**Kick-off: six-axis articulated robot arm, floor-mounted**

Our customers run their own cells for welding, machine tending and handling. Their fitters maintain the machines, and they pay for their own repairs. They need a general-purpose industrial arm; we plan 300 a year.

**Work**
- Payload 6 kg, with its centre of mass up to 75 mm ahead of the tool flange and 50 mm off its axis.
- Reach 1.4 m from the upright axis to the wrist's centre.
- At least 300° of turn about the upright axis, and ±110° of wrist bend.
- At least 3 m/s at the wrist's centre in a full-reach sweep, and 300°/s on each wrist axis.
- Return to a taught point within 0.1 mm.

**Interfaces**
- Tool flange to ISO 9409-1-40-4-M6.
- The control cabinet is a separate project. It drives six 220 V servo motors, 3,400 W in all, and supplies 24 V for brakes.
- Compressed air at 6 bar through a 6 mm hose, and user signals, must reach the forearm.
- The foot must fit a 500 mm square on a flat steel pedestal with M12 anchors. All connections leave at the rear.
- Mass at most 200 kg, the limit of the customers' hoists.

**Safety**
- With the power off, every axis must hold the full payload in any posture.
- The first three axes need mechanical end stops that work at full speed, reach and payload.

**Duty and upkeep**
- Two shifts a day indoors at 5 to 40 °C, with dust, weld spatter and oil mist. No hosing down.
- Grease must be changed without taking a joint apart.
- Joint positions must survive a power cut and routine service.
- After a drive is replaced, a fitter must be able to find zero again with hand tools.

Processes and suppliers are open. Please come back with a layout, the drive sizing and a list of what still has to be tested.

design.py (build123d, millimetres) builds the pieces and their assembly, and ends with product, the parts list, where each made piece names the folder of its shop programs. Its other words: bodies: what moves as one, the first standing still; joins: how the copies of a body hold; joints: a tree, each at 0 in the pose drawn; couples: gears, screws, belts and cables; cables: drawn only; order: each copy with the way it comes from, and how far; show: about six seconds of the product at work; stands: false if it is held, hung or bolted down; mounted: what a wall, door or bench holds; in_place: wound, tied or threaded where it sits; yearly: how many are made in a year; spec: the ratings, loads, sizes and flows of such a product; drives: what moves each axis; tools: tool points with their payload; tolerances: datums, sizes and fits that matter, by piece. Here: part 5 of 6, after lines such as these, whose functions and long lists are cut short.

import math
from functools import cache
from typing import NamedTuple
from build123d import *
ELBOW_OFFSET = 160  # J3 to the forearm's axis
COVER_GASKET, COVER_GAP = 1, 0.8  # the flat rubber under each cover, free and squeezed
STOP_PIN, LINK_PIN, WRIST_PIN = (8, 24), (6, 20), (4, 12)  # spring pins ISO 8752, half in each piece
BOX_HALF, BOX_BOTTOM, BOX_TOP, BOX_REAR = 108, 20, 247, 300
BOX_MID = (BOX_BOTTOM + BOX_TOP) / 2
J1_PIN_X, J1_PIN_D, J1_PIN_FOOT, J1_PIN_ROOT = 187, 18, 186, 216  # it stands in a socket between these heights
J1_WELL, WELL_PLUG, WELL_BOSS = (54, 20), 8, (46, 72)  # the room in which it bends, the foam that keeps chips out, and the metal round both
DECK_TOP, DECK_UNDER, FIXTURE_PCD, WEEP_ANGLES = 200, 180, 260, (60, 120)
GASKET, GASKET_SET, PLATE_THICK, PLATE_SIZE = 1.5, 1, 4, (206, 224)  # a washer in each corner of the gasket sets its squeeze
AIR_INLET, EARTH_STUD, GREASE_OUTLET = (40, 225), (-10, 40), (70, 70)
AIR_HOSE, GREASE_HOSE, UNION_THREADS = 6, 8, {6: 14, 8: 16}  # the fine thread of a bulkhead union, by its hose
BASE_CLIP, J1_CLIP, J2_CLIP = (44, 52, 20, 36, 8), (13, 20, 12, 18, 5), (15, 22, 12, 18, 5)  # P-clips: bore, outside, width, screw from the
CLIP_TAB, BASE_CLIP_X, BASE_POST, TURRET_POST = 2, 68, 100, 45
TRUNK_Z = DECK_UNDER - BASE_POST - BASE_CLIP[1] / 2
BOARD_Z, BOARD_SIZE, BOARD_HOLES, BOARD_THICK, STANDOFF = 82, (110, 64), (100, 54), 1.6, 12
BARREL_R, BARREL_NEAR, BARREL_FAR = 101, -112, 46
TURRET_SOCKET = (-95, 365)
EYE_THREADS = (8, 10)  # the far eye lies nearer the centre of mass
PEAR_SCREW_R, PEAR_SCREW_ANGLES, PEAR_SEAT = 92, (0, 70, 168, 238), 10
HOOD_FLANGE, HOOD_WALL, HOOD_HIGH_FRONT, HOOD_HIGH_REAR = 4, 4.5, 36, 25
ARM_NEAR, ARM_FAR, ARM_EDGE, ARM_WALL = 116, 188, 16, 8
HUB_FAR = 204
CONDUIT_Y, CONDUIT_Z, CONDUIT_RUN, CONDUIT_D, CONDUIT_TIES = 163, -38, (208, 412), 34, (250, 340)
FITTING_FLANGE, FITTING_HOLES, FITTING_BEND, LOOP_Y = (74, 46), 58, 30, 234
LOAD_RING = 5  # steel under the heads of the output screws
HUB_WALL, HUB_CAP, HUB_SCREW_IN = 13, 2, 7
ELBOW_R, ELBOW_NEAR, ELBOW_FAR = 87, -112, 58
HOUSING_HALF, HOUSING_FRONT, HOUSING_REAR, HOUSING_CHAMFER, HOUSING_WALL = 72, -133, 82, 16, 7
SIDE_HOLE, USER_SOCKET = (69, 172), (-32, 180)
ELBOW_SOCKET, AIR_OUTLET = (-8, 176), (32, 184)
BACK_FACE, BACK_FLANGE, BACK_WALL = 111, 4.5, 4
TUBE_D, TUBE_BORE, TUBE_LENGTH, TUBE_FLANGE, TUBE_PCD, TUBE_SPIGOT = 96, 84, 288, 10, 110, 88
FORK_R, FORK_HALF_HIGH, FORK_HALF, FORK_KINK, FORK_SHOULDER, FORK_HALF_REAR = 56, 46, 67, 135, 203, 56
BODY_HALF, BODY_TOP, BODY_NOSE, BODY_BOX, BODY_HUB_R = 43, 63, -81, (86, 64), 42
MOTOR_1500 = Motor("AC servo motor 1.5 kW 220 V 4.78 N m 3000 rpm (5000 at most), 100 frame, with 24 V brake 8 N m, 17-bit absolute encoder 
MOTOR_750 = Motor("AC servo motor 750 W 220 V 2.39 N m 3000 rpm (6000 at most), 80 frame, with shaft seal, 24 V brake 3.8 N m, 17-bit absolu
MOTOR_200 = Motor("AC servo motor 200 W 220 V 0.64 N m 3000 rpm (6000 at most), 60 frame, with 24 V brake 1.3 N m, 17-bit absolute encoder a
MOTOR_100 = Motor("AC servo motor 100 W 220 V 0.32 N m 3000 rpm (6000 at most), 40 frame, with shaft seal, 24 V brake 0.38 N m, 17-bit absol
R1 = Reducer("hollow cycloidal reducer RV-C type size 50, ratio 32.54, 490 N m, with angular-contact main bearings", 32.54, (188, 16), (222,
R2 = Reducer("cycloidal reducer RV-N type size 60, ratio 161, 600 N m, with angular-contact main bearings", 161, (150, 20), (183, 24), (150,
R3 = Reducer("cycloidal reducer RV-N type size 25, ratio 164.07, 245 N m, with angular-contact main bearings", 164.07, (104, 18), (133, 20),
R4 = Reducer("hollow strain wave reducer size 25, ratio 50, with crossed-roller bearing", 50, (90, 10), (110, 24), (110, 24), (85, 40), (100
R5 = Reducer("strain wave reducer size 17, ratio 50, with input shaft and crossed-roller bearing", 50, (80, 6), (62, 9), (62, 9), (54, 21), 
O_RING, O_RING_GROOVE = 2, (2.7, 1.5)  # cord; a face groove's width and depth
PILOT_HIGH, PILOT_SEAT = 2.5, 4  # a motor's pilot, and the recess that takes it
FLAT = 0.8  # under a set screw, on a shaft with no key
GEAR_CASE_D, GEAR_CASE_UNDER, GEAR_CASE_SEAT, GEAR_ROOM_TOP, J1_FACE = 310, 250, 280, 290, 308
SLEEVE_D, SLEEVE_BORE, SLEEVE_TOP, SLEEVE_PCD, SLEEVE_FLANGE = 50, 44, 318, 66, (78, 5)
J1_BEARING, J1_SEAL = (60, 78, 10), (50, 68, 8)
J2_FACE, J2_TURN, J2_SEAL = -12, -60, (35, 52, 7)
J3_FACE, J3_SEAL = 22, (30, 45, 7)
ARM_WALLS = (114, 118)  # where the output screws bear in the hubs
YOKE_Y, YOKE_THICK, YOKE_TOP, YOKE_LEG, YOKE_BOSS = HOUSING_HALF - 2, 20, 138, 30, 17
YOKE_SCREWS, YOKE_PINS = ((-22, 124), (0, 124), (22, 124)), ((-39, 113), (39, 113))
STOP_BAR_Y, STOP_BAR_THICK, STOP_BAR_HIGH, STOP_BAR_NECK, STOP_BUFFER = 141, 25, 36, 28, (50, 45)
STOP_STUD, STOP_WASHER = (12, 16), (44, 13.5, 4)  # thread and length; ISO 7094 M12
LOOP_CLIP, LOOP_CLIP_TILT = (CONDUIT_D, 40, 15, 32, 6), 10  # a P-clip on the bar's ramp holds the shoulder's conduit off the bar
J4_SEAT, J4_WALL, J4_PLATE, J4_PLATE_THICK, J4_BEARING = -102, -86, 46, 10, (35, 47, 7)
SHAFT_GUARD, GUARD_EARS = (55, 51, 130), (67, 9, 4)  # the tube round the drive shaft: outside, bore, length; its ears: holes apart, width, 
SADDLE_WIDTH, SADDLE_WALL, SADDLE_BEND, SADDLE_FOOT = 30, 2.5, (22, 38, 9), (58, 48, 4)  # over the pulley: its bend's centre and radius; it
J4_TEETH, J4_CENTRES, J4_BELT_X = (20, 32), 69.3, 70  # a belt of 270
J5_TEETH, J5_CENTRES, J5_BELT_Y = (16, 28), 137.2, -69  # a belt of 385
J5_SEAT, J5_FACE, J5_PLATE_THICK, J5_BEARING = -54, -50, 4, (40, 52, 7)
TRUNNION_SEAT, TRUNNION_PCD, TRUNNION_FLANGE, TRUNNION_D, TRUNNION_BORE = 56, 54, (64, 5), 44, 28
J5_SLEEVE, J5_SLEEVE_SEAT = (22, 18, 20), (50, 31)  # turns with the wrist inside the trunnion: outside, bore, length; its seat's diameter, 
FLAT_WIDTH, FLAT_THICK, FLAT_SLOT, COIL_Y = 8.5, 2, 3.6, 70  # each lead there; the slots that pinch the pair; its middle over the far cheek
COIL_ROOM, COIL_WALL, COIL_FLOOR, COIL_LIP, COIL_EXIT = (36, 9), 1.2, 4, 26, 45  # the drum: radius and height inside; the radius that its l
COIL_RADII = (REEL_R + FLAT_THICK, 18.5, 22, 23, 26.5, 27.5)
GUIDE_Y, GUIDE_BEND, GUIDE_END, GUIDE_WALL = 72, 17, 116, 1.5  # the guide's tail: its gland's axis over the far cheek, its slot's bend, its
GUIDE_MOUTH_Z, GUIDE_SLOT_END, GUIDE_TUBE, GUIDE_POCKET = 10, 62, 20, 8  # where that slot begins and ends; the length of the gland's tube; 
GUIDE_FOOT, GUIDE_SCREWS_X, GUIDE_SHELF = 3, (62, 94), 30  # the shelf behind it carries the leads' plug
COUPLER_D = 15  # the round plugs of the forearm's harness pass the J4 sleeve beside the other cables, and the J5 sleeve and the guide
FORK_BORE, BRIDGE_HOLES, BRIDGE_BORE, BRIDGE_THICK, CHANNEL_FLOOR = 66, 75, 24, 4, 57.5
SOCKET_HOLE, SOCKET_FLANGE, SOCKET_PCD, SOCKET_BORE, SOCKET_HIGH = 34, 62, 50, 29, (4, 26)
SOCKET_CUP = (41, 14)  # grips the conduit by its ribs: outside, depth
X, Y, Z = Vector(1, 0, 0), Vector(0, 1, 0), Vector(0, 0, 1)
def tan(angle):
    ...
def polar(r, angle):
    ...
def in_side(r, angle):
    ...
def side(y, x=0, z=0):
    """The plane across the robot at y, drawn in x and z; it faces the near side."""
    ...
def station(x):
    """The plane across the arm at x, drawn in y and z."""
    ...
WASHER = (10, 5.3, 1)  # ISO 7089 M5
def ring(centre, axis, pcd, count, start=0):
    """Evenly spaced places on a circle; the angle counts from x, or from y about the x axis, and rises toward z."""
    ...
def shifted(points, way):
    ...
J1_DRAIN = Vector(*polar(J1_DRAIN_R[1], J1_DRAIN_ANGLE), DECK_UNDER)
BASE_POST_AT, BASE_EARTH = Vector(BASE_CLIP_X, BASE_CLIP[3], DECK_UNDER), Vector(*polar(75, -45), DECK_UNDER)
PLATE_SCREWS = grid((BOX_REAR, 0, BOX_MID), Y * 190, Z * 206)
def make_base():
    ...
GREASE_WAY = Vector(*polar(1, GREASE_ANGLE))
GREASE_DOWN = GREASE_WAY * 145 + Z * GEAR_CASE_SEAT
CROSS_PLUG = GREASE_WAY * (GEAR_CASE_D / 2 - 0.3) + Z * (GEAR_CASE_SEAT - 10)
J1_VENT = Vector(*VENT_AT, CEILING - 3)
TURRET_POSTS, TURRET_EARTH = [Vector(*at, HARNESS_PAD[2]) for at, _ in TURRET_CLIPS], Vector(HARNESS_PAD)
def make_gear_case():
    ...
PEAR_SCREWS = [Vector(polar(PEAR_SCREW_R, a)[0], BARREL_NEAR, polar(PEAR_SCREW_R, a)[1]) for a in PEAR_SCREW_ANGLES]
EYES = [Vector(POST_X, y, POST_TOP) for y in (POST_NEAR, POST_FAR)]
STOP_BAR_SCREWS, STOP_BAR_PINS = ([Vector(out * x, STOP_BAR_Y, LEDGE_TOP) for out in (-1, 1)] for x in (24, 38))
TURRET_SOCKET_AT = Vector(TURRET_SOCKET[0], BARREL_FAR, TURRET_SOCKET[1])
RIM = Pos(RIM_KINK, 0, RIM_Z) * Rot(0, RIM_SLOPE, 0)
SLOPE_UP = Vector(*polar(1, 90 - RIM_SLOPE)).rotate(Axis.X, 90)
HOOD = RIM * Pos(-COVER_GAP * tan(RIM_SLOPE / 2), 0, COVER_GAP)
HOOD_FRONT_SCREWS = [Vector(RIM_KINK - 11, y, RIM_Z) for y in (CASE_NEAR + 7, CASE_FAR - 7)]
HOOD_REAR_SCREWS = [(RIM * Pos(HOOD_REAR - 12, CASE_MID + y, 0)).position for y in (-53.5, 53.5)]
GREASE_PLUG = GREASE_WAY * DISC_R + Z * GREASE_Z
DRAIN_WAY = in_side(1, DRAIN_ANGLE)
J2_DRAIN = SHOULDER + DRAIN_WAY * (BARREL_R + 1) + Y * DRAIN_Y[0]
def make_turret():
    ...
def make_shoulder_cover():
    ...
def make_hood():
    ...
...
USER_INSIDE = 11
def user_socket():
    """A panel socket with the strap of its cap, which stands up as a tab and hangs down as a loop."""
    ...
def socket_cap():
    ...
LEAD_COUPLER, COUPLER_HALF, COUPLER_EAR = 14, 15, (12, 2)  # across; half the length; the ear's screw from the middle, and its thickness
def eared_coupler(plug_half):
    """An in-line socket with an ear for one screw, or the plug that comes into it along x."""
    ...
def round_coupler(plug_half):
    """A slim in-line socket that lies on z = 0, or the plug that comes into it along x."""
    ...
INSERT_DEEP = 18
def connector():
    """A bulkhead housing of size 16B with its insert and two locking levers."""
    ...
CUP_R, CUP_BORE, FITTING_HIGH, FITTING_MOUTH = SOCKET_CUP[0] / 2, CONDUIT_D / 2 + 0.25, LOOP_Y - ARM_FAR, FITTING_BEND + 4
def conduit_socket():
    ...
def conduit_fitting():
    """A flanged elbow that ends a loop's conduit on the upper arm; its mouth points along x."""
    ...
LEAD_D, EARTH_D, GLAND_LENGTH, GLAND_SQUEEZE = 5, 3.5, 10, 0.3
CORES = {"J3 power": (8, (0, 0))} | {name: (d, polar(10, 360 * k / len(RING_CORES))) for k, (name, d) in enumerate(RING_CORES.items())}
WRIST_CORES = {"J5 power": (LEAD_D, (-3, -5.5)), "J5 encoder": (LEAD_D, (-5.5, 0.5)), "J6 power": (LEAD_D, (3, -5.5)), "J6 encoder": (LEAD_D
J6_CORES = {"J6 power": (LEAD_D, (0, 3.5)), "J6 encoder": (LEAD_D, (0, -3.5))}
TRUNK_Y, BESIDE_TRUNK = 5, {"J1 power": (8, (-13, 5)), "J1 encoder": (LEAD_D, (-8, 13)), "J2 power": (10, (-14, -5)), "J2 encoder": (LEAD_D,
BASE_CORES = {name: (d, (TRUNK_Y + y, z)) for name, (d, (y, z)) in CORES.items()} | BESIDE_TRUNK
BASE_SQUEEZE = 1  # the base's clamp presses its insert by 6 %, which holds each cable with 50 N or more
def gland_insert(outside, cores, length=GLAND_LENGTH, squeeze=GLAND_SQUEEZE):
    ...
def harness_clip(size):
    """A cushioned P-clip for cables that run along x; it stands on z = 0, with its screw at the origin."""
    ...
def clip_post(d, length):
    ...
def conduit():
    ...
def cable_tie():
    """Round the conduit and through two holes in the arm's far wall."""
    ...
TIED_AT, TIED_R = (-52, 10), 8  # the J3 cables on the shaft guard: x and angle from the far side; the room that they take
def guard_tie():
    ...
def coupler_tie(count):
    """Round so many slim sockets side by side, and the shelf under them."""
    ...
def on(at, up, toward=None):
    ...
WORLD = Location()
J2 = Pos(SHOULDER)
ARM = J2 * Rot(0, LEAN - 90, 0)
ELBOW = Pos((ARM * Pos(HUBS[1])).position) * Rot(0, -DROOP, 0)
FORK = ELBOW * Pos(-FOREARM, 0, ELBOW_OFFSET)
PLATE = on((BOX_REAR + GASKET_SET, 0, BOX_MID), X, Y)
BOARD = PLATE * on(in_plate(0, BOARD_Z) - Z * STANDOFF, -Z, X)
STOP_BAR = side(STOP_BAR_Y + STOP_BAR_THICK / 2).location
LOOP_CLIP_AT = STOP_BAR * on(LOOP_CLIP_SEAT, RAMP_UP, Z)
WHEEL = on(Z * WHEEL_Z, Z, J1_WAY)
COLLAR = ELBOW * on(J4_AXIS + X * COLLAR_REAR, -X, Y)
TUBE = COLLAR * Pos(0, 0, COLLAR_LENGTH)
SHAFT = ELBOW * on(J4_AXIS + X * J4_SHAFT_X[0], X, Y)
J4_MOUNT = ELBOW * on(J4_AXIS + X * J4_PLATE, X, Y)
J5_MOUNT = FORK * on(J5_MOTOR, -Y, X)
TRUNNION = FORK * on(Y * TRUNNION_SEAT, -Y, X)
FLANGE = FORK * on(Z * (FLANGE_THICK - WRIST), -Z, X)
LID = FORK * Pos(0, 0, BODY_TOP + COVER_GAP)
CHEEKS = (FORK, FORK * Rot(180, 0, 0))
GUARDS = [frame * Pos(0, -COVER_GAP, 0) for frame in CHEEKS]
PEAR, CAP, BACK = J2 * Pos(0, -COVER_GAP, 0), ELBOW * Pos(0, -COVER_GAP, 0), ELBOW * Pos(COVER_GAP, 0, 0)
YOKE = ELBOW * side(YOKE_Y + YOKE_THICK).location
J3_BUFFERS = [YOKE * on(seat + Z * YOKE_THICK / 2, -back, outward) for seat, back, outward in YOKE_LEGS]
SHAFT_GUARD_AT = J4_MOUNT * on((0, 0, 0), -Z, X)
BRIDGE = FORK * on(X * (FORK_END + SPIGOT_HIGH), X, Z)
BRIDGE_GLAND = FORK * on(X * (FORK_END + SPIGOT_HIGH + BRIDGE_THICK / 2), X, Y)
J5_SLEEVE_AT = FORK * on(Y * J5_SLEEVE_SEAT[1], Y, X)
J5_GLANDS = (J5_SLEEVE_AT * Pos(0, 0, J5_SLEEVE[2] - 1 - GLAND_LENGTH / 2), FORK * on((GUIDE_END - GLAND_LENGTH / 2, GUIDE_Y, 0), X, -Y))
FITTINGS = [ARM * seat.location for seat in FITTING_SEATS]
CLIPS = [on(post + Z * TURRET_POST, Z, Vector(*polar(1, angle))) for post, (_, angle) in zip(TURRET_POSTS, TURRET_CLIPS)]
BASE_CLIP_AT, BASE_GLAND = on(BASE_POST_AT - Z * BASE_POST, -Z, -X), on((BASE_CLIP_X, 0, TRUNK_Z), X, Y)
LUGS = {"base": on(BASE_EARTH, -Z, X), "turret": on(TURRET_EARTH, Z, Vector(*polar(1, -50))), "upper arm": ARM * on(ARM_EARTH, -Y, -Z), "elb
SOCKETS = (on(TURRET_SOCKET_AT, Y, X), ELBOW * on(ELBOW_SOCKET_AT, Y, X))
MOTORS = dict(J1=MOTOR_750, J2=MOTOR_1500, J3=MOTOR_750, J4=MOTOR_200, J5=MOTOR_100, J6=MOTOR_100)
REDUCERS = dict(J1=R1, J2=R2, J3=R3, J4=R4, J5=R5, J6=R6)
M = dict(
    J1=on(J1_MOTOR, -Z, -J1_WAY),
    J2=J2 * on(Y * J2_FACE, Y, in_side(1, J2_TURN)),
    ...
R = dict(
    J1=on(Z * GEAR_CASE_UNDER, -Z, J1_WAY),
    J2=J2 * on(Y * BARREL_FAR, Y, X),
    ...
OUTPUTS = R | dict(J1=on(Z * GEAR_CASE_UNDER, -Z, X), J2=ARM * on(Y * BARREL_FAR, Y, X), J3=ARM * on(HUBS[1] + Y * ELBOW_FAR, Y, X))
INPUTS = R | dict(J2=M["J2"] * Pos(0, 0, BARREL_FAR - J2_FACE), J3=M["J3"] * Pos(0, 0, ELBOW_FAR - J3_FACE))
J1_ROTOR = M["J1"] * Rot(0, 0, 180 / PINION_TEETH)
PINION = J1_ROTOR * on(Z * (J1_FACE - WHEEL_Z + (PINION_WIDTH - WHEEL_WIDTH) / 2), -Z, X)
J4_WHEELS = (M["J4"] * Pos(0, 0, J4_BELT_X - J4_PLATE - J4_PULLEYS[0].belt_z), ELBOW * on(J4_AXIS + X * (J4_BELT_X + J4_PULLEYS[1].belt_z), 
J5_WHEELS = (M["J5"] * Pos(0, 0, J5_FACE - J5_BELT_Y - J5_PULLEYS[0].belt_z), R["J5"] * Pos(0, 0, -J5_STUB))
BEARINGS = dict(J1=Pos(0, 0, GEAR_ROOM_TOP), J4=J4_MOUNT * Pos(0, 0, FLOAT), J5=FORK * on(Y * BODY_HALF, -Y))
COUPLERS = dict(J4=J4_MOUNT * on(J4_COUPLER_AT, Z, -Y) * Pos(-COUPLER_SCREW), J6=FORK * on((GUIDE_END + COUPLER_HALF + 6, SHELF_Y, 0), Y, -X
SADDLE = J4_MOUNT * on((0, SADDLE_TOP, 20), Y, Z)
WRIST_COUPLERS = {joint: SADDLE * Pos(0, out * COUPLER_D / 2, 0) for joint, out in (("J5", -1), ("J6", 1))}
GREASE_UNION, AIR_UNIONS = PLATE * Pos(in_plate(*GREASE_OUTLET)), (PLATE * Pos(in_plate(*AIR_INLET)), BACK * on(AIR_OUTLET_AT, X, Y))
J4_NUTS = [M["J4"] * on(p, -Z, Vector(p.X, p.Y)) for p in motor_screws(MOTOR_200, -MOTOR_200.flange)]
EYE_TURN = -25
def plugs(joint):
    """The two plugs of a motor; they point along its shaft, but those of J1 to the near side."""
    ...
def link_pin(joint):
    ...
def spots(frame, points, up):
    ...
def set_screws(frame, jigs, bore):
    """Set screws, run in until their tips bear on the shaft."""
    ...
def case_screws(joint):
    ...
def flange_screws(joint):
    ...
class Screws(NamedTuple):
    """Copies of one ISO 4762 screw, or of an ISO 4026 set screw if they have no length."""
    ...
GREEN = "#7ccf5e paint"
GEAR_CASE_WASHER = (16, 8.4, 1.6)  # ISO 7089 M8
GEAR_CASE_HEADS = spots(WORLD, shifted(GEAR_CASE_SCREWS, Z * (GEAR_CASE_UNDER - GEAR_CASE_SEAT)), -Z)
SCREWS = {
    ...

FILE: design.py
    "Turret socket screw": Screws("turret", 4, 12, spots(SOCKETS[0], ring(Z * SOCKET_HIGH[0], Z, SOCKET_PCD, 4, 45), Z)),
    "Shoulder cover screw": Screws("turret", 5, 20, spots(PEAR, shifted(PEAR_SCREWS, -Y * PEAR_SEAT), -Y), GREEN),
    "Hood screw": Screws("turret", 4, 12, spots(WORLD, shifted(HOOD_FRONT_SCREWS, Z * (HOOD_FLANGE + 0.5 + COVER_GAP)), Z) + spots(WORLD, shifted(HOOD_REAR_SCREWS, SLOPE_UP * (HOOD_FLANGE + 0.5 + COVER_GAP)), SLOPE_UP), GREEN),
    "J2 output screw": Screws("upper arm", 10, 40, spots(ARM, shifted(OUTPUT_SCREWS[0], Y * LOAD_RING), Y)),
    "J3 output screw": Screws("upper arm", 8, 35, spots(ARM, shifted(OUTPUT_SCREWS[1], Y * LOAD_RING), Y)),
    "Fitting screw": Screws("upper arm", 5, 12, spots(ARM, shifted(FITTING_SCREWS, Y * SOCKET_HIGH[0]), Y)),
    "Hub cap screw": Screws("upper arm", 4, 8, spots(ARM, shifted(HUB_CAP_SCREWS[0] + HUB_CAP_SCREWS[1], Y * HUB_CAP), Y), GREEN),
    "J3 case screw": Screws("elbow", 6, 35, case_screws("J3")),
    "J3 motor screw": Screws("elbow", 5, 16, flange_screws("J3")),
    "Elbow cover screw": Screws("elbow", 5, 16, spots(CAP, shifted(CAP_SCREWS, -Y * CAP_SEAT), -Y), GREEN),
    "Elbow socket screw": Screws("elbow", 4, 12, spots(SOCKETS[1], ring(Z * SOCKET_HIGH[0], Z, SOCKET_PCD, 4, 45), Z)),
    "J4 case screw": Screws("elbow", 4, 35, case_screws("J4")),
    "J4 plate screw": Screws("elbow", 5, 20, spots(J4_MOUNT, J4_PLATE_HOLES, Z)),
    "J4 motor screw": Screws("elbow", 5, 25, spots(J4_MOUNT, shifted(J4_MOTOR_SCREWS, Z * WASHER[2]), Z)),
    "Shaft guard screw": Screws("elbow", 4, 12, spots(SHAFT_GUARD_AT, shifted(SHAFT_GUARD_SCREWS, Z * GUARD_EARS[2]), Z)),
    "Saddle screw": Screws("elbow", 4, 12, spots(J4_MOUNT, shifted(SADDLE_SCREWS, Z * SADDLE_FOOT[2]), Z)),
    "J4 lead socket screw": Screws("elbow", 3, 8, spots(J4_MOUNT, J4_COUPLER_AT + Z * COUPLER_EAR[1], Z)),
    "Yoke screw": Screws("elbow", 8, 35, spots(YOKE, list(YOKE_SCREWS), -Z)),
    "J3 buffer screw": Screws("elbow", 8, 40, [place * on(-Z * YOKE_LEG, -Z) for place in J3_BUFFERS]),
    "Elbow blanking screw, thread lock": Screws("elbow", 6, 0, spots(ELBOW, (SIDE_HOLE[0], 1.5 - HOUSING_HALF, SIDE_HOLE[1]), -Y), GREEN),
    "Rear cover screw": Screws("elbow", 4, 12, spots(BACK, shifted(BACK_SCREWS, X * BACK_FLANGE), X), GREEN),
    "Drive shaft set screw, thread lock": Screws("J4 input", 5, 0, set_screws(SHAFT, SHAFT_JIG, R4.input[0] - 2 * FLAT)),
    "J4 shaft pulley set screw, thread lock": Screws("J4 input", 5, 0, set_screws(J4_WHEELS[1], J4_PULLEYS[1].jig, 2 * SHAFT_FLAT)),
    "J4 motor pulley set screw, thread lock": Screws("J4 rotor", 4, 0, set_screws(J4_WHEELS[0], J4_PULLEYS[0].jig, J4_PULLEYS[0].bore)),
    "J4 output screw": Screws("forearm", 4, 20, spots(COLLAR, COLLAR_SCREWS, Z)),
    "Rear tube screw": Screws("forearm", 5, 20, spots(TUBE, ring(Z * TUBE_FLANGE, Z, TUBE_PCD, 12), Z), GREEN),
    "Front tube screw": Screws("forearm", 5, 20, spots(FORK, shifted(FORK_SCREWS, X * TUBE_FLANGE), X), GREEN),
    "J5 case screw": Screws("forearm", 3, 12, case_screws("J5")),
    "J5 motor screw, thread lock": Screws("forearm", 4, 10, flange_screws("J5")),
    "J5 plate screw, thread lock": Screws("forearm", 4, 12, spots(J5_MOUNT, J5_PLATE_HOLES, Z)),
    "Trunnion screw": Screws("forearm", 4, 12, spots(FORK, shifted(TRUNNION_SCREWS, Y * TRUNNION_FLANGE[1]), Y)),
    "Bridge screw": Screws("forearm", 3, 10, spots(FORK, shifted(BRIDGE_SCREWS, X * BRIDGE_THICK), X)),
    "J6 lead screw": Screws("forearm", 3, 10, spots(FORK, shifted(GUIDE_SCREWS, Y * GUIDE_FOOT), Y)),
    "Near cover screw": Screws("forearm", 4, 12, spots(GUARDS[0], GUARD_SEATS, -Y)),
    "Far cover screw": Screws("forearm", 4, 12, spots(GUARDS[1], GUARD_SEATS, -Y)),
    "J5 shaft pulley set screw, thread lock": Screws("J5 input", 4, 0, set_screws(J5_WHEELS[1], J5_PULLEYS[1].jig, J5_PULLEYS[1].bore)),
    "J5 motor pulley set screw, thread lock": Screws("J5 rotor", 4, 0, set_screws(J5_WHEELS[0], J5_PULLEYS[0].jig, J5_PULLEYS[0].bore)),
    "J5 output screw": Screws("wrist", 4, 16, spots(FORK, J5_OUTPUT_SCREWS, Y)),
    "J6 case screw": Screws("wrist", 3, 25, case_screws("J6"), GREEN),
    "J6 motor screw": Screws("wrist", 4, 12, flange_screws("J6")),
    "Lid screw": Screws("wrist", 4, 12, spots(LID, LID_SCREWS_AT, Z), GREEN),
    "J6 output screw": Screws("flange", 3, 16, spots(FLANGE, FLANGE_SCREWS, Z)),
}


def screws(name):
    one = SCREWS[name]
    return [place * (cap_screw(one.d, one.length) if one.length else set_screw(one.d)) for place in one.at]


def case_o_ring(joint):
    return R[joint] * Pos(0, 0, O_RING_GROOVE[1] / 2)


def pilot_o_ring(joint):
    return M[joint] * Pos(0, 0, (PILOT_HIGH + PILOT_SEAT) / 2) * o_ring(PILOT_O_RING[joint])


def output_o_ring(joint):
    return OUTPUTS[joint] * Pos(0, 0, REDUCERS[joint].output[1] - O_RING_GROOVE[1] / 2)


# A toothed washer and a nut on each side bond the earth stud to the plate. Inside, a second nut clamps the two wires' lugs; outside, the user's.
EARTH = PLATE * Pos(in_plate(*EARTH_STUD))
STUD_SIDES = (EARTH, EARTH * on(-Z * PLATE_THICK, -Z, X))
STUD_LUGS = [STUD_SIDES[1] * on(Z * (LOCK_WASHER[2] + NUT_HIGH + k * LUG_THICK), Z, way) for k, way in enumerate((-X, X))]
STUD_WASHERS = [face * Pos(0, 0, LOCK_WASHER[2] + NUT_HIGH + lugs * LUG_THICK) for face, lugs in zip(STUD_SIDES, (0, len(STUD_LUGS)))]
STUD_NUTS = [face * Pos(0, 0, LOCK_WASHER[2]) for face in STUD_SIDES] + [place * Pos(0, 0, STUD_WASHER[2]) for place in STUD_WASHERS]


# ================================================================ the harness
def point(frame, p):
    return (frame * Pos(Vector(p))).position


def heading(frame, way):
    return (point(frame, way) - frame.position).normalized()


def corners(body, frame, *points):
    return [(body, point(frame, p)) for p in points]


def laid(way, radius):
    """Places and headings along a way whose corners are bent to a radius."""
    stops = [(*way[0], (way[1][1] - way[0][1]).normalized())]
    for (_, a), (body, b), (_, c) in zip(way, way[1:], way[2:]):
        before, after = (b - a).normalized(), (c - b).normalized()
        half = before.get_angle(after) / 2
        if half < 1:
            stops.append((body, b, before))
            continue
        lead, inward = radius * tan(half), (after - before).normalized()
        stops += [(body, b - before * lead, before), (body, b + inward * (math.hypot(radius, lead) - radius), (before + after).normalized()), (body, b + after * lead, after)]
    stops.append((*way[-1], (way[-1][1] - way[-2][1]).normalized()))
    return [stop for stop, following in zip(stops, stops[1:] + [None]) if not following or (following[1] - stop[1]).length > 1.5]

def cable(d, stops, finish="black rubber"):
    return {"d": d, "finish": finish, "through": [[body, [round(v, 2) for v in at], [round(v, 4) for v in way]] for body, at, way in stops]}


LOOP_BEND, TRUNK_BEND, SERVICE_BEND, CABLE_BEND = 104, 34, 46, 3.2  # the last in diameters
# Behind the base's clamp the harness lies in a fold, and so do the earth wire and the grease hose: the connector plate draws out by 200 for a change of cells.
CLAMP_END = BASE_CLIP_X + BASE_CLIP[2] / 2 + 2
SERVICE_LOOP = laid(corners("base", WORLD, (CLAMP_END, 0, TRUNK_Z), (126, 0, TRUNK_Z), (126, -92, TRUNK_Z), (14, -92, TRUNK_Z), (14, -42, 132), (185, -42, 132)), SERVICE_BEND)
SOCKET_MOUTH = Z * (SOCKET_HIGH[1] - SOCKET_CUP[1])  # where a conduit ends in its socket
MOUTHS = [corners("upper arm", fitting, (FITTING_MOUTH, 0, FITTING_HIGH))[0] for fitting in FITTINGS]
LOOP_CLIP_END = STOP_BAR_Y + LOOP_CLIP[2] / 2  # so far the shoulder's conduit runs straight
SHOULDER_LOOP = laid([
    *corners("turret", SOCKETS[0], SOCKET_MOUTH),
    *corners("turret", WORLD, (TURRET_SOCKET[0], LOOP_CLIP_END + LOOP_BEND, TURRET_SOCKET[1]), (-315, LOOP_Y, 322), (-335, LOOP_Y, 570)),
    *corners("upper arm", FITTINGS[0], (100, 0, FITTING_HIGH)), MOUTHS[0],
], LOOP_BEND)
ELBOW_LOOP = laid([
    MOUTHS[1], *corners("upper arm", FITTINGS[1], (95, 0, FITTING_HIGH)),
    *corners("elbow", ELBOW, (95, 380, 45), (20, 315, 235), (ELBOW_SOCKET[0], 150, ELBOW_SOCKET[1])),  # the slack bows out behind the elbow, and to the far side
    *corners("elbow", SOCKETS[1], SOCKET_MOUTH),
], LOOP_BEND)
ELBOW_TWIST, TWISTED = -47, ELBOW_LOOP[2::3]
ENTRIES = [corners("upper arm", fitting, Z * FITTING_HIGH, Z * (CONDUIT_Y - ARM_FAR)) for fitting in FITTINGS]
ARM_RUN = corners("upper arm", ARM, *((x, CONDUIT_Y, CONDUIT_Z) for x in CONDUIT_RUN))
# The trunk's stretches: up through J1, round the shoulder, into the upper arm, and on to the elbow
STRETCHES = [
    laid([*corners("base", WORLD, (CLAMP_END, TRUNK_Y, TRUNK_Z), (0, TRUNK_Y, TRUNK_Z)), *corners("turret", WORLD, (0, TRUNK_Y, 372), (TURRET_SOCKET[0], 0, TURRET_SOCKET[1])), SHOULDER_LOOP[0][:2]], TRUNK_BEND)[:-1],
    [("turret", TURRET_SOCKET_AT - Y * 8, Y), *SHOULDER_LOOP, *laid([MOUTHS[0], *ENTRIES[0]], FITTING_BEND)[1:-1], ("upper arm", ENTRIES[0][1][1] + Y * FITTING_BEND, -Y)],
    laid([*ENTRIES[0], ARM_RUN[0]], FITTING_BEND)[2:-1],
    [*laid([*ARM_RUN, *ENTRIES[1][::-1], MOUTHS[1]], FITTING_BEND)[:-1], *ELBOW_LOOP, ("elbow", point(ELBOW, ELBOW_SOCKET_AT - Y * 4), -Y)],
]
TRUNK = [stop for stretch in STRETCHES for stop in stretch]


def in_bundle(bundle, y, z):
    """The way of one cable along a bundle that begins along x; it keeps its place among the others."""
    stops, aside, before = [], Vector(0, y, z), bundle[0][2]
    for body, at, way in bundle:
        if before.cross(way).length > 1e-6:
            aside = aside.rotate(Axis((0, 0, 0), before.cross(way)), before.get_angle(way))
        if (body, at, way) in TWISTED:
            aside = aside.rotate(Axis((0, 0, 0), way), ELBOW_TWIST / len(TWISTED))
        stops.append((body, at + aside, way))
        before = way
    return stops


def in_trunk(y, z, first=0, last=3):
    """The way of one cable along these stretches of the trunk."""
    return in_bundle(TRUNK, y, z)[sum(map(len, STRETCHES[:first])) : sum(map(len, STRETCHES[: last + 1]))]


def gland(middle):
    """An insert at this place on the trunk, turned as the cables lie there."""
    (_, at, way), (_, aside, _) = min(zip(TRUNK, in_trunk(1, 0)), key=lambda pair: (pair[0][1] - middle).length)
    return on(middle, -way, aside - at)


GLANDS = [gland(point(socket, SOCKET_MOUTH - Z * GLAND_LENGTH / 2)) for socket in SOCKETS] + [gland(point(fitting, Z * GLAND_LENGTH)) for fitting in FITTINGS]
# The corners of each cable between the places that hold it, in its link's own frame
FRAMES = {"base": WORLD, "turret": WORLD, "upper arm": ARM, "elbow": ELBOW, "forearm": FORK, "wrist": FORK}
WAYS = {
    "earth to the connector": ("base", (290, 22, 40), (243, 22, 45), (243, -50, 125)),
    "earth to the base": ("base", (290, -42, 40), (168, -28, 42), (168, -56, 48), (258, -64, 58), (258, -82, 82), (135, -80, 105), (100, -66, 173)),
    "earth from the base": ("base", (86, -51, 174), (94, -8, 165), (94, -2, 71)),
    "grease": ("base", (46, 12, 128), (-40, 100, 105), (40, 135, 85), (130, 70, 70)),
    "J1 power to the clamp": ("turret", (10, -38, 354)),
    "J1 encoder to the clamp": ("turret", (16, -30, 353)),
    "J2 power to the clamp": ("turret", (-16, -27, 360)),
    "J2 encoder to the clamp": ("turret", (-31, -32, 357)),
    "J1 power": ("turret", (10, -107, 375), (37, -62, 413)),
    "J1 encoder": ("turret", (19, -96, 373), (38, -76, 427)),
    "J2 power": ("turret", (-77, -65, 342), (-132, -51, 440)),
    "J2 encoder": ("turret", (-58, -69, 387), (-113, -148, 463)),
    "earth to the turret": ("turret", (21, -11, 322), (38, -58, 316), (37, -86, 309)),
    "earth from the turret": ("turret", (24, -97, 313), (-12, -82, 327), (-80, -12, 350)),
    "earth to the upper arm": ("upper arm", (152, 163, -28), (179, 183, -118)),
    "earth from the upper arm": ("upper arm", (191, 164, -113), (179, 151, -69), (180, 150, -28)),
    "J3 power to the tie": ("elbow", (-9, 57, 175), (-21, 36, 163)),
    "J3 encoder to the tie": ("elbow", (-25, 29, 170)),
    "J3 power": ("elbow", (-81, 34, 160), (-80, 6, 57), (-59, -27, 13)),
    "J3 encoder": ("elbow", (-71, 37, 168), (-75, 39, 149), (-73, -2, 58), (-63, -45, -2)),
    "J4 power": ("elbow", (8, 48, 179), (56, 34, 208)),
    "J4 encoder": ("elbow", (4, 38, 176), (54, 39, 217)),
    "J5 power": ("elbow", (-9, 56, 187), (39, -3, 204)),
    "J5 encoder": ("elbow", (-4, 47, 170), (40, -4, 197)),
    "J6 power": ("elbow", (-4, 58, 188), (39, 12, 204)),
    "J6 encoder": ("elbow", (3, 48, 168), (40, 13, 196)),
    "user": ("elbow", (-13, 46, 183), (11, 8, 191), (54, -31, 197), (94, -32, 181)),
    "air": ("elbow", (7, 36, 187), (26, 30, 193), (58, 29, 198), (81, 29, 185)),
    "earth to the elbow": ("elbow", (-15, 56, 167), (28, 49, 125), (88, 37, 106), (84, 26, 45)),
    "earth from the elbow": ("elbow", (89, 27, 42), (102, 42, 120), (74, 35, 177), (60, 34, 199), (41, 22, 210), (34, 14, 209), (39, 2, 200)),
    "J4 power lead": ("elbow", (61, 37, 119), (24, 32, 121), (-29, 22, 125)),
    "J4 encoder lead": ("elbow", (61, 42, 121), (18, 37, 119), (-56, 20, 125)),
    "J5 power in the fork": ("forearm", (205, -2, -6), (174, 21, 0)),
    "J5 encoder in the fork": ("forearm", (201, -4, 1), (177, 44, 1)),
    "J6 power in the fork": ("forearm", (205, 4, -5), (178, 32, -16), (170, 68, -4)),
    "J6 encoder in the fork": ("forearm", (205, 6, 0), (179, 36, -9), (170, 68, 2)),
    "earth to the fork": ("forearm", (207, 1, 2), (155, 56, 17)),
    "J6 power lead": ("wrist", (0, 26, -3), (20, 22, 9)),
    "J6 encoder lead": ("wrist", (2, 27, 3), (24, 20, 33)),
}
IN_COUPLER = {"J6 encoder": 2, "earth": -2.5}  # off the middle of the J6 plug on the saddle


def way(name):
    body, *points = WAYS[name]
    return corners(body, FRAMES[body], *points)


def run(d, *parts):
    """A cable's places and headings through these lists of corners."""
    return laid([corner for part in parts for corner in part], CABLE_BEND * d)


def chained(*runs):
    """Runs that follow each other, each beginning where the last one ends."""
    return [*runs[0], *(stop for one in runs[1:] for stop in one[1:])]


def leaving(stop):
    return [stop[:2], (stop[0], stop[1] + stop[2] * 2)]


def reaching(stop):
    return [(stop[0], stop[1] - stop[2] * 2), stop[:2]]


def pin(name):
    """Where a cable ends on the plate: power on one connector, signals on the other."""
    row = int(name[1]) if name[0] == "J" else 0
    return CONNECTORS["encoder" in name or name == "user"] + Vector(0, 11 * row - 33, -INSERT_DEEP)


def into_union(body, frame, straight=2):
    """The last straight of a hose, to the floor of a bulkhead union's inner socket."""
    return corners(body, frame, -Z * (UNION_WEB + HOSE_DEEP + straight), -Z * UNION_WEB)


def from_plate(name):
    """From the back of a connector or the air inlet, through the fold to the base's clamp."""
    d, place = BASE_CORES[name]
    fold = [(body, at, -way) for body, at, way in in_bundle(SERVICE_LOOP, *place)[::-1]]
    start = into_union("base", AIR_UNIONS[0], 16)[::-1] if name == "air" else corners("base", PLATE, pin(name), pin(name) - Z * 25)
    return chained(run(d, start, [("base", fold[0][1] + X * 18), fold[0][:2]]), fold)


def lead(name, body, out=X):
    """The last straight of a cable into a motor's plug; a small plug takes it from the top or a side."""
    joint, k = name[:2], "encoder" in name
    m = MOTORS[joint]
    if m in ROUND_PLUGS:
        one = ROUND_PLUGS[m][k]
        return corners(body, plugs(joint)[k], (one.outlet + 2, 0, one.axis), (one.outlet, 0, one.axis))
    face = outlets(m)[k] + (X * SMALL_PLUGS[k][1] if out.X else X * SMALL_OUTLET + out * SMALL_PLUGS[k][0] / 2)
    return corners(body, M[joint], face + out * 2, face)


def into_lug(body, frame=None, d=5):
    return corners(body, frame or LUGS[body], LUG_MOUTH[d] + X * 2, LUG_MOUTH[d])


def into_coupler(frame, body, end, y, z):
    """The last straight into a coupler's socket (end -1) or its plug (end 1)."""
    return corners(body, frame, (end * (COUPLER_HALF + 2), y, z), (end * COUPLER_HALF, y, z))


def through_clip(body, frame, size, aside):
    return corners(body, frame, *((out * size[2] / 2, aside - size[3], size[1] / 2) for out in (-1, 1)))


def abreast(name):
    """Two leads lie side by side: how far this one is from their middle."""
    return LEAD_D / 2 * (1 if "encoder" in name else -1)


def up_j1(name):
    """Through the base's clamp, and up the J1 sleeve beside the trunk."""
    y, z = BESIDE_TRUNK[name][1]
    return [*corners("base", WORLD, (CLAMP_END, y, TRUNK_Z + z), (z, y, TRUNK_Z + z)), *corners("turret", WORLD, (z, y, SLEEVE_TOP))]


def to_turret(name, clip, size, aside):
    d = BESIDE_TRUNK[name][0]
    return cable(d, chained(from_plate(name), run(d, up_j1(name), way(f"{name} to the clamp"), through_clip("turret", clip, size, aside), way(name), lead(name, "turret"))))


def to_elbow(name, *tail, finish="black rubber"):
    """A cable of the trunk, with its own way from the plate and its own way on from the elbow's socket."""
    d, place = CORES[name]
    trunk = in_trunk(*place)
    return cable(d, chained(from_plate(name), trunk, run(d, leaving(trunk[-1]), *tail)), finish)


GUARD_TIE = ELBOW * on(J4_AXIS + X * TIED_AT[0], X, Vector(0, *polar(1, TIED_AT[1])))


def to_j3(name, aside):
    tied = corners("elbow", GUARD_TIE, *(((SHAFT_GUARD[0] + CORES[name][0]) / 2, aside, z) for z in (2, -2)))
    return to_elbow(name, way(f"{name} to the tie"), tied, way(name), lead(name, "elbow"))


def to_j4(name):
    """A cable to the socket behind the J4 plate, and the motor's own lead from the plug there."""
    socket, plug_ = (into_coupler(COUPLERS["J4"], "elbow", end, abreast(name), LEAD_COUPLER / 2) for end in (-1, 1))
    return to_elbow(name, way(name), socket), cable(LEAD_D, run(LEAD_D, plug_[::-1], way(f"{name} lead"), lead(name, "elbow", -Y)))


def at_saddle(name, end):
    return into_coupler(WRIST_COUPLERS["J5" if "J5" in name else "J6"], "elbow", end, IN_COUPLER.get(name, 0), LEAD_D - WRIST_CORES[name][1][1])


def through_j4(name, *tail, finish="black rubber"):
    """From its plug on the saddle round under the rear cover, and forward through the sleeve, the tube and the bridge."""
    d, (y, z) = WRIST_CORES[name]
    turn = J4_PLATE + SADDLE_BEND[1] + SADDLE_BEND[2] + SADDLE_WALL + 3.7 - z
    bend = corners("elbow", ELBOW, (turn, at_saddle(name, 1)[1][1].Y, ELBOW_OFFSET + SADDLE_TOP + LEAD_D - z), (turn, y, ELBOW_OFFSET + z))
    return cable(d, run(d, at_saddle(name, 1)[1:], bend, corners("forearm", BRIDGE_GLAND, (y, z, GLAND_LENGTH / 2), (y, z, -GLAND_LENGTH / 2)), *tail), finish)


def to_j5(name):
    return to_elbow(name, way(name), at_saddle(name, -1)), through_j4(name, way(f"{name} in the fork"), lead(name, "forearm"))


def clock_spring(name, start, end):
    """A J6 lead's flat stretch: from the sleeve's gland through the reel's slot, round in half turns, and through the guide's slot to its gland."""
    aside = math.copysign(FLAT_THICK / 2, abreast(name))
    crossings, coil = [0, *(r if k % 2 else -r for k, r in enumerate(COIL_RADII))], []
    for turn in range(60, 180 * len(COIL_RADII) + 1, 30):
        k = (turn - 1) // 180
        low, high = sorted(crossings[k : k + 2])
        at = Vector(0, COIL_Y, (low + high) / 2) + in_side((high - low) / 2 + aside, 90 - turn)
        coil.append(("wrist" if k < len(COIL_RADII) / 2 else "forearm", point(FORK, at), heading(FORK, in_side(1, -turn))))
    mitre = aside * tan((90 - COIL_EXIT) / 2)
    to_slot, mouth, *in_slot = corners("forearm", FORK, *((x + mitre, COIL_Y, z + aside) for x, z in (*map(on_exit, (COIL_RADII[-1], GUIDE_MOUTH_Z, 0)), (GUIDE_SLOT_END + 4, 0))))
    in_reel = [("wrist", coil[0][1] - coil[0][2] * 5 * FLAT_THICK), coil[0][:2]]
    return chained(run(FLAT_THICK, start, in_reel), coil, laid([coil[-1][:2], to_slot, mouth], COIL_OUT + aside), laid([mouth, *in_slot, *end], GUIDE_BEND - aside))


def to_j6(name):
    """Cables to the saddle and on to the socket under the far side cover, and the motor's own lead from the plug there: round, flat, and round again."""
    socket, plug_ = (into_coupler(COUPLERS["J6"], "forearm", end, abreast(name), COUPLER_D / 2) for end in (-1, 1))
    in_sleeve, in_guide = (corners(body, place, *((*J6_CORES[name][1], out * GLAND_LENGTH / 2) for out in (2, 1, -1, -2))) for body, place in zip(("wrist", "forearm"), J5_GLANDS))
    to_guide, to_motor = run(LEAD_D, plug_[1:], in_guide[1:3]), run(LEAD_D, in_sleeve[1:3], way(f"{name} lead"), lead(name, "wrist", -Y))
    own = cable(LEAD_D, to_guide), cable(FLAT_THICK, clock_spring(name, in_sleeve[1::-1], in_guide[:1:-1])), cable(LEAD_D, to_motor)
    return to_elbow(name, way(name), at_saddle(name, -1)), through_j4(name, way(f"{name} in the fork"), socket), *own


def bonding():
    """The earth wire, from the stud to the power connector and from lug to lug."""
    d, (to_base, to_connector) = EARTH_D, (into_lug("base", place, 6)[::-1] for place in STUD_LUGS)
    shoulder, elbow = (in_trunk(*CORES["earth"][1], k, k) for k in (1, 3))
    runs = [
        run(d, to_connector, way("earth to the connector"), corners("base", PLATE, pin("earth"))),
        run(d, to_base, way("earth to the base"), into_lug("base")),
        run(d, into_lug("base")[1:], way("earth from the base"), up_j1("earth"), way("earth to the turret"), into_lug("turret")),
        chained(run(d, into_lug("turret")[::-1], way("earth from the turret"), reaching(shoulder[0])), shoulder, run(d, leaving(shoulder[-1]), way("earth to the upper arm"), into_lug("upper arm"))),
        chained(run(d, into_lug("upper arm")[::-1], way("earth from the upper arm"), reaching(elbow[0])), elbow, run(d, leaving(elbow[-1]), way("earth to the elbow"), into_lug("elbow"))),
        run(d, into_lug("elbow")[::-1], way("earth from the elbow"), at_saddle("earth", -1)),
    ]
    return [*(cable(d, one, "green plastic") for one in runs), through_j4("earth", way("earth to the fork"), into_lug("forearm"), finish="green plastic")]


BOARD_PLUG = Vector(0, 25, BOARD_THICK + 7)
# Supply rails, all from the control cabinet, where they are fused and where the stop button cuts the drivers' contactor and so sets the brakes:
#   motors, 220 V three-phase from six drivers through the power connector; each cable has three phases, earth and a brake pair:
#     J2 8.5 A rated and 25 A peak, on 40 A pins, 1.5 mm2 and a 30 A M23 plug; J1 and J3 12 A peak, on 16 A pins, 1 mm2 and 14 A M17 plugs;
#     J4 5 A peak, J5 and J6 3 A peak, on 16 A pins, plugs of 6 A or more and six loose ETFE cores of 0.5 mm2 (1.35 across) in a braid;
#   brakes, 24 V 3 A from the drivers' brake outputs, on the power connector's 10 A pins;
#   encoders, 5 V 1 A and RS-485 from the drivers' feedback inputs through the signal connector, three screened pairs a motor;
#     each encoder also reads its motor's PTC, and reports it to the driver on that line;
#   turn counts, 3.6 V 0.2 mA from the battery board, joined to the encoder cables at the signal connector;
#   the user's socket, 24 V 2 A from the cabinet's outputs; air, 6 bar in a 6 mm hose.
# A 2.5 mm2 earth wire runs from the stud to a lug in the base, the turret, the upper arm, the elbow and the fork: 0.04 ohm to the last.
# The J6 motor's earth core, which earths the wrist body, joins it at the J6 socket on the saddle: 0.08 ohm.
# Every cable is gripped on both sides of each joint that it crosses. J5 only bends the J6 leads: between their glands the same cores and screened pairs run on
# unbroken, side by side in a flat PUR jacket, which the slots of reel and guide pinch. In the reel's bore they lie loose, and turn with it.
CABLES = [
    to_turret("J1 power", CLIPS[0], J1_CLIP, -2.5),
    to_turret("J1 encoder", CLIPS[0], J1_CLIP, 4),
    to_turret("J2 power", CLIPS[1], J2_CLIP, 2.5),
    to_turret("J2 encoder", CLIPS[1], J2_CLIP, -5),
    to_j3("J3 power", -3),
    to_j3("J3 encoder", 4),
    *(one for kind in ("power", "encoder") for one in (*to_j4(f"J4 {kind}"), *to_j5(f"J5 {kind}"), *to_j6(f"J6 {kind}"))),
    to_elbow("user", way("user"), corners("elbow", BACK, USER_SOCKET_AT - X * (USER_INSIDE + 2), USER_SOCKET_AT - X * USER_INSIDE)),
    to_elbow("air", way("air"), into_union("elbow", AIR_UNIONS[1]), finish="blue plastic"),
    *bonding(),
    cable(CONDUIT_D, SHOULDER_LOOP, "black plastic"),
    cable(CONDUIT_D, ELBOW_LOOP, "black plastic"),
    cable(3, laid([*corners("base", BOARD, BOARD_PLUG, BOARD_PLUG + Z * 24), *corners("base", PLATE, pin("user") + (8, 0, -26), pin("user") + (8, 0, 0))], 10), "red plastic"),
    cable(GREASE_HOSE, run(GREASE_HOSE, corners("base", WORLD, J1_DRAIN - Z * DRAIN_SEAT), way("grease"), into_union("base", GREASE_UNION)), "white plastic"),  # the J1 grease outlet's hose
]


# ================================================================ assembly
if __name__ == "__main__":
    side_cover, side_gasket, trunk_insert, wrist_insert = make_side_cover(), make_side_gasket(), gland_insert(SOCKET_BORE, CORES), gland_insert(J5_SLEEVE[1], J6_CORES)
    assembly = Compound(children=[
        WORLD * make_base(),  # Base-1
        on((BOX_REAR, 0, BOX_MID), X, Y) * make_gasket(),  # Gasket-1
        *[place * washer() for place in spots(WORLD, PLATE_SCREWS, X)],  # Gasket washer
        PLATE * make_connector_plate(),  # Connector plate-1
        PLATE * Pos(CONNECTORS[0]) * connector(),  # Power connector-1
        PLATE * Pos(CONNECTORS[1]) * connector(),  # Signal connector-1
        AIR_UNIONS[0] * bulkhead_union(AIR_HOSE),  # Air inlet-1
        EARTH * Pos(0, 0, (STUD_LENGTH - PLATE_THICK) / 2) * round_piece((0, -STUD_LENGTH), (3, -STUD_LENGTH), (3, 0), (0, 0)),  # Earth stud-1
        *[face * tube_piece(*LOCK_WASHER[:2], 0, LOCK_WASHER[2]) for face in STUD_SIDES],  # Earth lock washer
        *[place * nut() for place in STUD_NUTS],  # Earth nut
        *[place * tube_piece(*STUD_WASHER[:2], 0, STUD_WASHER[2]) for place in STUD_WASHERS],  # Earth washer
        *[place * earth_lug(6) for place in STUD_LUGS],  # Earth stud lug
        *[place * tube_piece(4.2, 3, 0, STANDOFF) for place in spots(PLATE, STANDOFFS, -Z)],  # Standoff
        BOARD * make_battery_board(),  # Battery board-1
        Pos(J1_PIN_X, 0, J1_PIN_FOOT) * make_j1_stop_pin(),  # J1 stop pin-1
        Pos(J1_PIN_X, 0, BOX_TOP - WELL_PLUG) * make_well_plug(),  # Well plug-1
        Pos(0, 0, DECK_UNDER + O_RING_GROOVE[1] / 2) * o_ring(SLEEVE_D),  # Sleeve O-ring-1
        Pos(0, 0, DECK_UNDER) * make_j1_sleeve(),  # J1 sleeve-1
        on(BASE_POST_AT, -Z, Y) * clip_post(BASE_CLIP[4], BASE_POST),  # Clip post-1
        BASE_CLIP_AT * harness_clip(BASE_CLIP),  # Harness clamp-1
        BASE_GLAND * gland_insert(BASE_CLIP[0], BASE_CORES, BASE_CLIP[2], BASE_SQUEEZE),  # Harness grommet-1
        *[Pos(post) * clip_post(J2_CLIP[4], TURRET_POST) for post in TURRET_POSTS],  # Turret clip post
        CLIPS[0] * harness_clip(J1_CLIP),  # J1 cable clamp-1
        CLIPS[1] * harness_clip(J2_CLIP),  # Turret cable clamp-1
        *[lug * earth_lug(5) for lug in LUGS.values()],  # Earth lug
        on(J1_DRAIN, -Z, Y) * drain_union(),  # J1 drain union-1
        GREASE_UNION * bulkhead_union(GREASE_HOSE),  # J1 grease outlet-1
        GREASE_UNION * blanking_plug(),  # Outlet stopper-1
        *[place * trunk_insert for place in GLANDS],  # Cable grommet
        WORLD * make_gear_case(),  # Gear case-1
        WORLD * make_turret(),  # Turret-1
        WHEEL * make_centre_gear(),  # Centre gear-1
        PINION * make_pinion(),  # Pinion-1
        BEARINGS["J1"] * bearing_ring(J1_BEARING, True),  # J1 bearing outer ring-1
        BEARINGS["J1"] * bearing_ring(J1_BEARING, False),  # J1 bearing inner ring-1
        Pos(0, 0, J1_FACE + 3 - J1_SEAL[2]) * shaft_seal(J1_SEAL),  # J1 seal-1
        pilot_o_ring("J1"),  # J1 motor O-ring-1
        Pos(GREASE_DOWN - Z * O_RING_GROOVE[1] / 2) * o_ring(7),  # Grease way O-ring-1
        on(CROSS_PLUG, GREASE_WAY) * screw_plug(8, 8, 0),  # Cross plug-1
        on(GREASE_PLUG, GREASE_WAY) * screw_plug(12, 10, 0),  # J1 grease plug-1
        Pos(J1_VENT) * screw_plug(10, 8, 0),  # J1 vent plug-1
        *[place * tube_piece(*GEAR_CASE_WASHER[:2], 0, GEAR_CASE_WASHER[2]) for place in GEAR_CASE_HEADS],  # Gear case washer

        on(J2_DRAIN, DRAIN_WAY) * screw_plug(10, 8, 0),  # J2 drain plug-1
        Pos(EYES[0]) * Rot(0, 0, EYE_TURN) * lifting_eye(EYE_THREADS[0]),  # Lifting eye-1
        Pos(EYES[1]) * lifting_eye(EYE_THREADS[1]),  # Far lifting eye-1
        STOP_BAR * make_stop_bar(),  # Stop bar-1
        *[STOP_BAR * on(seat, up) * tube_piece(*STOP_WASHER[:2], 0, STOP_WASHER[2]) for seat, up in STOP_SEATS],  # J2 buffer washer
        *[STOP_BAR * on(seat + up * STOP_WASHER[2], up) * j2_buffer() for seat, up in STOP_SEATS],  # J2 buffer
        LOOP_CLIP_AT * harness_clip(LOOP_CLIP),  # Conduit clamp-1
        *[Pos(p) * spring_pin(*STOP_PIN) for p in STOP_BAR_PINS],  # Stop bar pin
        SOCKETS[0] * conduit_socket(),  # Turret socket-1
        J2 * on(Y * (J2_FACE + PILOT_SEAT + J2_SEAL[2]), -Y) * shaft_seal(J2_SEAL),  # J2 seal-1
        J2 * side(BARREL_NEAR).location * make_shoulder_gasket(),  # Shoulder gasket-1
        PEAR * make_shoulder_cover(),  # Shoulder cover-1
        RIM * make_hood_gasket(),  # Hood gasket-1
        HOOD * make_hood(),  # Hood-1
        ARM * make_upper_arm(),  # Upper arm-1
        ARM * on(Y * HUB_FAR, Y, X) * make_shoulder_cap(),  # Shoulder cap-1
        ARM * on(HUBS[1] + Y * HUB_FAR, Y, X) * make_elbow_cap(),  # Elbow cap-1
        ARM * on(J2_GREASE, J2_GREASE_WAY) * screw_plug(10, 8, 0),  # J2 grease plug-1
        ARM * on(J3_GREASE, Y) * screw_plug(10, 8, 3),  # J3 grease plug-1
        ARM * on(Y * ARM_WALLS[0], Y, X) * make_j2_load_ring(),  # J2 load ring-1
        ARM * on(HUBS[1] + Y * ARM_WALLS[1], Y, X) * make_j3_load_ring(),  # J3 load ring-1
        *[place * conduit_fitting() for place in FITTINGS],  # Conduit fitting
        ARM * on((CONDUIT_RUN[0], CONDUIT_Y, CONDUIT_Z), X, Y) * conduit(),  # Conduit-1
        *[ARM * on((x, CONDUIT_Y, CONDUIT_Z), X, Y) * cable_tie() for x in CONDUIT_TIES],  # Cable tie
        ELBOW * make_elbow_housing(),  # Elbow housing-1
        ELBOW * on(Y * (J3_FACE + PILOT_SEAT + J3_SEAL[2]), -Y) * shaft_seal(J3_SEAL),  # J3 seal-1
        YOKE * make_stop_yoke(),  # Stop yoke-1
        *[YOKE * Pos(*p, YOKE_THICK) * spring_pin(*STOP_PIN) for p in YOKE_PINS],  # Yoke pin
        *[place * j3_buffer() for place in J3_BUFFERS],  # J3 buffer
        ELBOW * on(J3_DRAIN, DRAIN_WAY) * screw_plug(10, 8, 0),  # J3 drain plug-1
        ELBOW * side(ELBOW_NEAR).location * make_elbow_gasket(),  # Elbow gasket-1
        CAP * make_elbow_cover(),  # Elbow cover-1
        SOCKETS[1] * conduit_socket(),  # Elbow socket-1
        ELBOW * station(HOUSING_REAR).location * make_rear_gasket(),  # Rear gasket-1
        BACK * make_rear_cover(),  # Rear cover-1
        BACK * on(USER_SOCKET_AT, X, Z) * user_socket(),  # User socket-1
        BACK * on(USER_SOCKET_AT, X, Z) * socket_cap(),  # Dust cap-1
        AIR_UNIONS[1] * bulkhead_union(AIR_HOSE),  # Air outlet-1
        J4_MOUNT * make_j4_plate(),  # J4 plate-1
        *[place * dowel(5, 16) for place in spots(ELBOW, shifted(J4_DOWELS, -X * 8), X)],  # Dowel
        *[place * washer() for place in spots(J4_MOUNT, J4_MOTOR_SCREWS, Z)],  # J4 motor washer
        *[place * square_nut() for place in J4_NUTS],  # J4 motor nut
        SHAFT_GUARD_AT * make_shaft_guard(),  # Shaft guard-1
        GUARD_TIE * guard_tie(),  # Guard cable tie-1
        J4_MOUNT * make_cable_saddle(),  # Cable saddle-1
        SADDLE * Pos(-1, 0, 0) * coupler_tie(len(WRIST_COUPLERS)),  # Saddle cable tie-1
        *[place * round_coupler(False) for place in WRIST_COUPLERS.values()],  # Wrist socket
        *[place * round_coupler(True) for place in WRIST_COUPLERS.values()],  # Wrist plug
        COUPLERS["J4"] * eared_coupler(False),  # J4 lead socket-1
        COUPLERS["J4"] * eared_coupler(True),  # J4 lead plug-1
        COUPLERS["J6"] * round_coupler(False),  # J6 lead socket-1
        COUPLERS["J6"] * round_coupler(True),  # J6 lead plug-1
        BEARINGS["J4"] * bearing_ring(J4_BEARING, True),  # J4 bearing outer ring-1
        BEARINGS["J4"] * bearing_ring(J4_BEARING, False),  # J4 bearing inner ring-1
        SHAFT * make_drive_shaft(),  # Drive shaft-1
        J4_WHEELS[0] * make_j4_motor_pulley(),  # J4 motor pulley-1
        J4_WHEELS[1] * make_j4_shaft_pulley(),  # J4 shaft pulley-1
        ELBOW * on(J4_AXIS + X * J4_BELT_X, X, -Z) * belt(J4_PULLEYS, J4_CENTRES),  # J4 belt-1
        COLLAR * make_collar(),  # Collar-1
        COLLAR * on(Z * COLLAR_END, -Z) * make_j4_sleeve(),  # J4 sleeve-1
        TUBE * make_tube(),  # Forearm tube-1
        FORK * make_fork(),  # Wrist fork-1
        *[TUBE * Pos(TUBE_PIN + Z * z) * spring_pin(*WRIST_PIN) for z in (0, TUBE_LENGTH)],  # Tube pin
        BRIDGE * make_cable_bridge(),  # Cable bridge-1
        BRIDGE_GLAND * gland_insert(BRIDGE_BORE, WRIST_CORES),  # Bridge grommet-1
        FORK * make_lead_guide(),  # Lead guide-1
        COUPLERS["J6"] * Pos(-3, 0, 0) * coupler_tie(1),  # Guide cable tie-1
        J5_SLEEVE_AT * make_j5_sleeve(),  # J5 sleeve-1
        FORK * make_lead_reel(),  # Lead reel-1
        *[place * wrist_insert for place in J5_GLANDS],  # Wrist grommet
        *[frame * side(-FORK_HALF).location * side_gasket for frame in CHEEKS],  # Side gasket
        *[place * side_cover for place in GUARDS],  # Side cover
        J5_MOUNT * make_j5_plate(),  # J5 plate-1
        J5_WHEELS[0] * make_j5_motor_pulley(),  # J5 motor pulley-1
        J5_WHEELS[1] * make_j5_shaft_pulley(),  # J5 shaft pulley-1
        FORK * on(Y * J5_BELT_Y, Y, X) * belt(J5_PULLEYS, J5_CENTRES),  # J5 belt-1
        TRUNNION * make_trunnion(),  # Trunnion-1
        BEARINGS["J5"] * bearing_ring(J5_BEARING, True),  # J5 bearing outer ring-1
        BEARINGS["J5"] * bearing_ring(J5_BEARING, False),  # J5 bearing inner ring-1
        FORK * make_wrist_body(),  # Wrist body-1
        FORK * Pos(0, 0, BODY_TOP) * make_lid_gasket(),  # Lid gasket-1
        LID * make_lid(),  # Wrist lid-1
        FLANGE * make_tool_flange(),  # Tool flange-1
        M["J1"] * stator(MOTOR_750),  # J1 motor stator-1
        J1_ROTOR * rotor(MOTOR_750),  # J1 motor rotor-1
        M["J1"] * brake(MOTOR_750),  # J1 brake-1
        M["J1"] * encoder(MOTOR_750),  # J1 encoder-1
        R["J1"] * reducer_case(R1),  # J1 reducer case-1
        OUTPUTS["J1"] * reducer_output(R1),  # J1 reducer output-1
        INPUTS["J1"] * reducer_input(R1),  # J1 reducer input-1
        plugs("J1")[0] * motor_plug(MOTOR_750, 0),  # J1 power plug-1
        plugs("J1")[1] * motor_plug(MOTOR_750, 1),  # J1 signal plug-1
        link_pin("J1"),  # J1 output pin-1
        case_o_ring("J1") * o_ring(R1.pilot[0]),  # J1 case O-ring-1
        output_o_ring("J1") * o_ring(OUTPUT_O_RING[R1]),  # J1 output O-ring-1
        M["J2"] * stator(MOTOR_1500),  # J2 motor stator-1
        M["J2"] * rotor(MOTOR_1500),  # J2 motor rotor-1
        M["J2"] * brake(MOTOR_1500),  # J2 brake-1
        M["J2"] * encoder(MOTOR_1500),  # J2 encoder-1
        R["J2"] * reducer_case(R2),  # J2 reducer case-1
        OUTPUTS["J2"] * reducer_output(R2),  # J2 reducer output-1
        INPUTS["J2"] * reducer_input(R2),  # J2 reducer input-1
        plugs("J2")[0] * motor_plug(MOTOR_1500, 0),  # J2 power plug-1
        plugs("J2")[1] * motor_plug(MOTOR_1500, 1),  # J2 signal plug-1
        link_pin("J2"),  # J2 output pin-1
        case_o_ring("J2") * o_ring(R2.pilot[0]),  # J2 case O-ring-1
        output_o_ring("J2") * o_ring(OUTPUT_O_RING[R2]),  # J2 output O-ring-1
        M["J3"] * stator(MOTOR_750),  # J3 motor stator-1
        M["J3"] * rotor(MOTOR_750),  # J3 motor rotor-1
        M["J3"] * brake(MOTOR_750),  # J3 brake-1
        M["J3"] * encoder(MOTOR_750),  # J3 encoder-1
        R["J3"] * reducer_case(R3),  # J3 reducer case-1
        OUTPUTS["J3"] * reducer_output(R3),  # J3 reducer output-1
        INPUTS["J3"] * reducer_input(R3),  # J3 reducer input-1
        plugs("J3")[0] * motor_plug(MOTOR_750, 0),  # J3 power plug-1
        plugs("J3")[1] * motor_plug(MOTOR_750, 1),  # J3 signal plug-1
        link_pin("J3"),  # J3 output pin-1
        case_o_ring("J3") * o_ring(R3.pilot[0]),  # J3 case O-ring-1
        output_o_ring("J3") * o_ring(OUTPUT_O_RING[R3]),  # J3 output O-ring-1
        M["J4"] * stator(MOTOR_200),  # J4 motor stator-1
        M["J4"] * rotor(MOTOR_200),  # J4 motor rotor-1
        M["J4"] * brake(MOTOR_200),  # J4 brake-1
        M["J4"] * encoder(MOTOR_200),  # J4 encoder-1
        R["J4"] * reducer_case(R4),  # J4 reducer case-1
        OUTPUTS["J4"] * reducer_output(R4),  # J4 reducer output-1
        INPUTS["J4"] * reducer_input(R4),  # J4 reducer input-1
        plugs("J4")[0] * motor_plug(MOTOR_200, 0),  # J4 power plug-1
        plugs("J4")[1] * motor_plug(MOTOR_200, 1),  # J4 signal plug-1
        link_pin("J4"),  # J4 output pin-1
        M["J5"] * stator(MOTOR_100),  # J5 motor stator-1
        M["J5"] * rotor(MOTOR_100),  # J5 motor rotor-1
        M["J5"] * brake(MOTOR_100),  # J5 brake-1
        M["J5"] * encoder(MOTOR_100),  # J5 encoder-1
        R["J5"] * reducer_case(R5),  # J5 reducer case-1
        OUTPUTS["J5"] * reducer_output(R5),  # J5 reducer output-1
        INPUTS["J5"] * reducer_input(R5),  # J5 reducer input-1
        plugs("J5")[0] * motor_plug(MOTOR_100, 0),  # J5 power plug-1
        plugs("J5")[1] * motor_plug(MOTOR_100, 1),  # J5 signal plug-1
        link_pin("J5"),  # J5 output pin-1
        output_o_ring("J5") * o_ring(OUTPUT_O_RING[R5]),  # J5 output O-ring-1
        M["J6"] * stator(MOTOR_100),  # J6 motor stator-1
        M["J6"] * rotor(MOTOR_100),  # J6 motor rotor-1
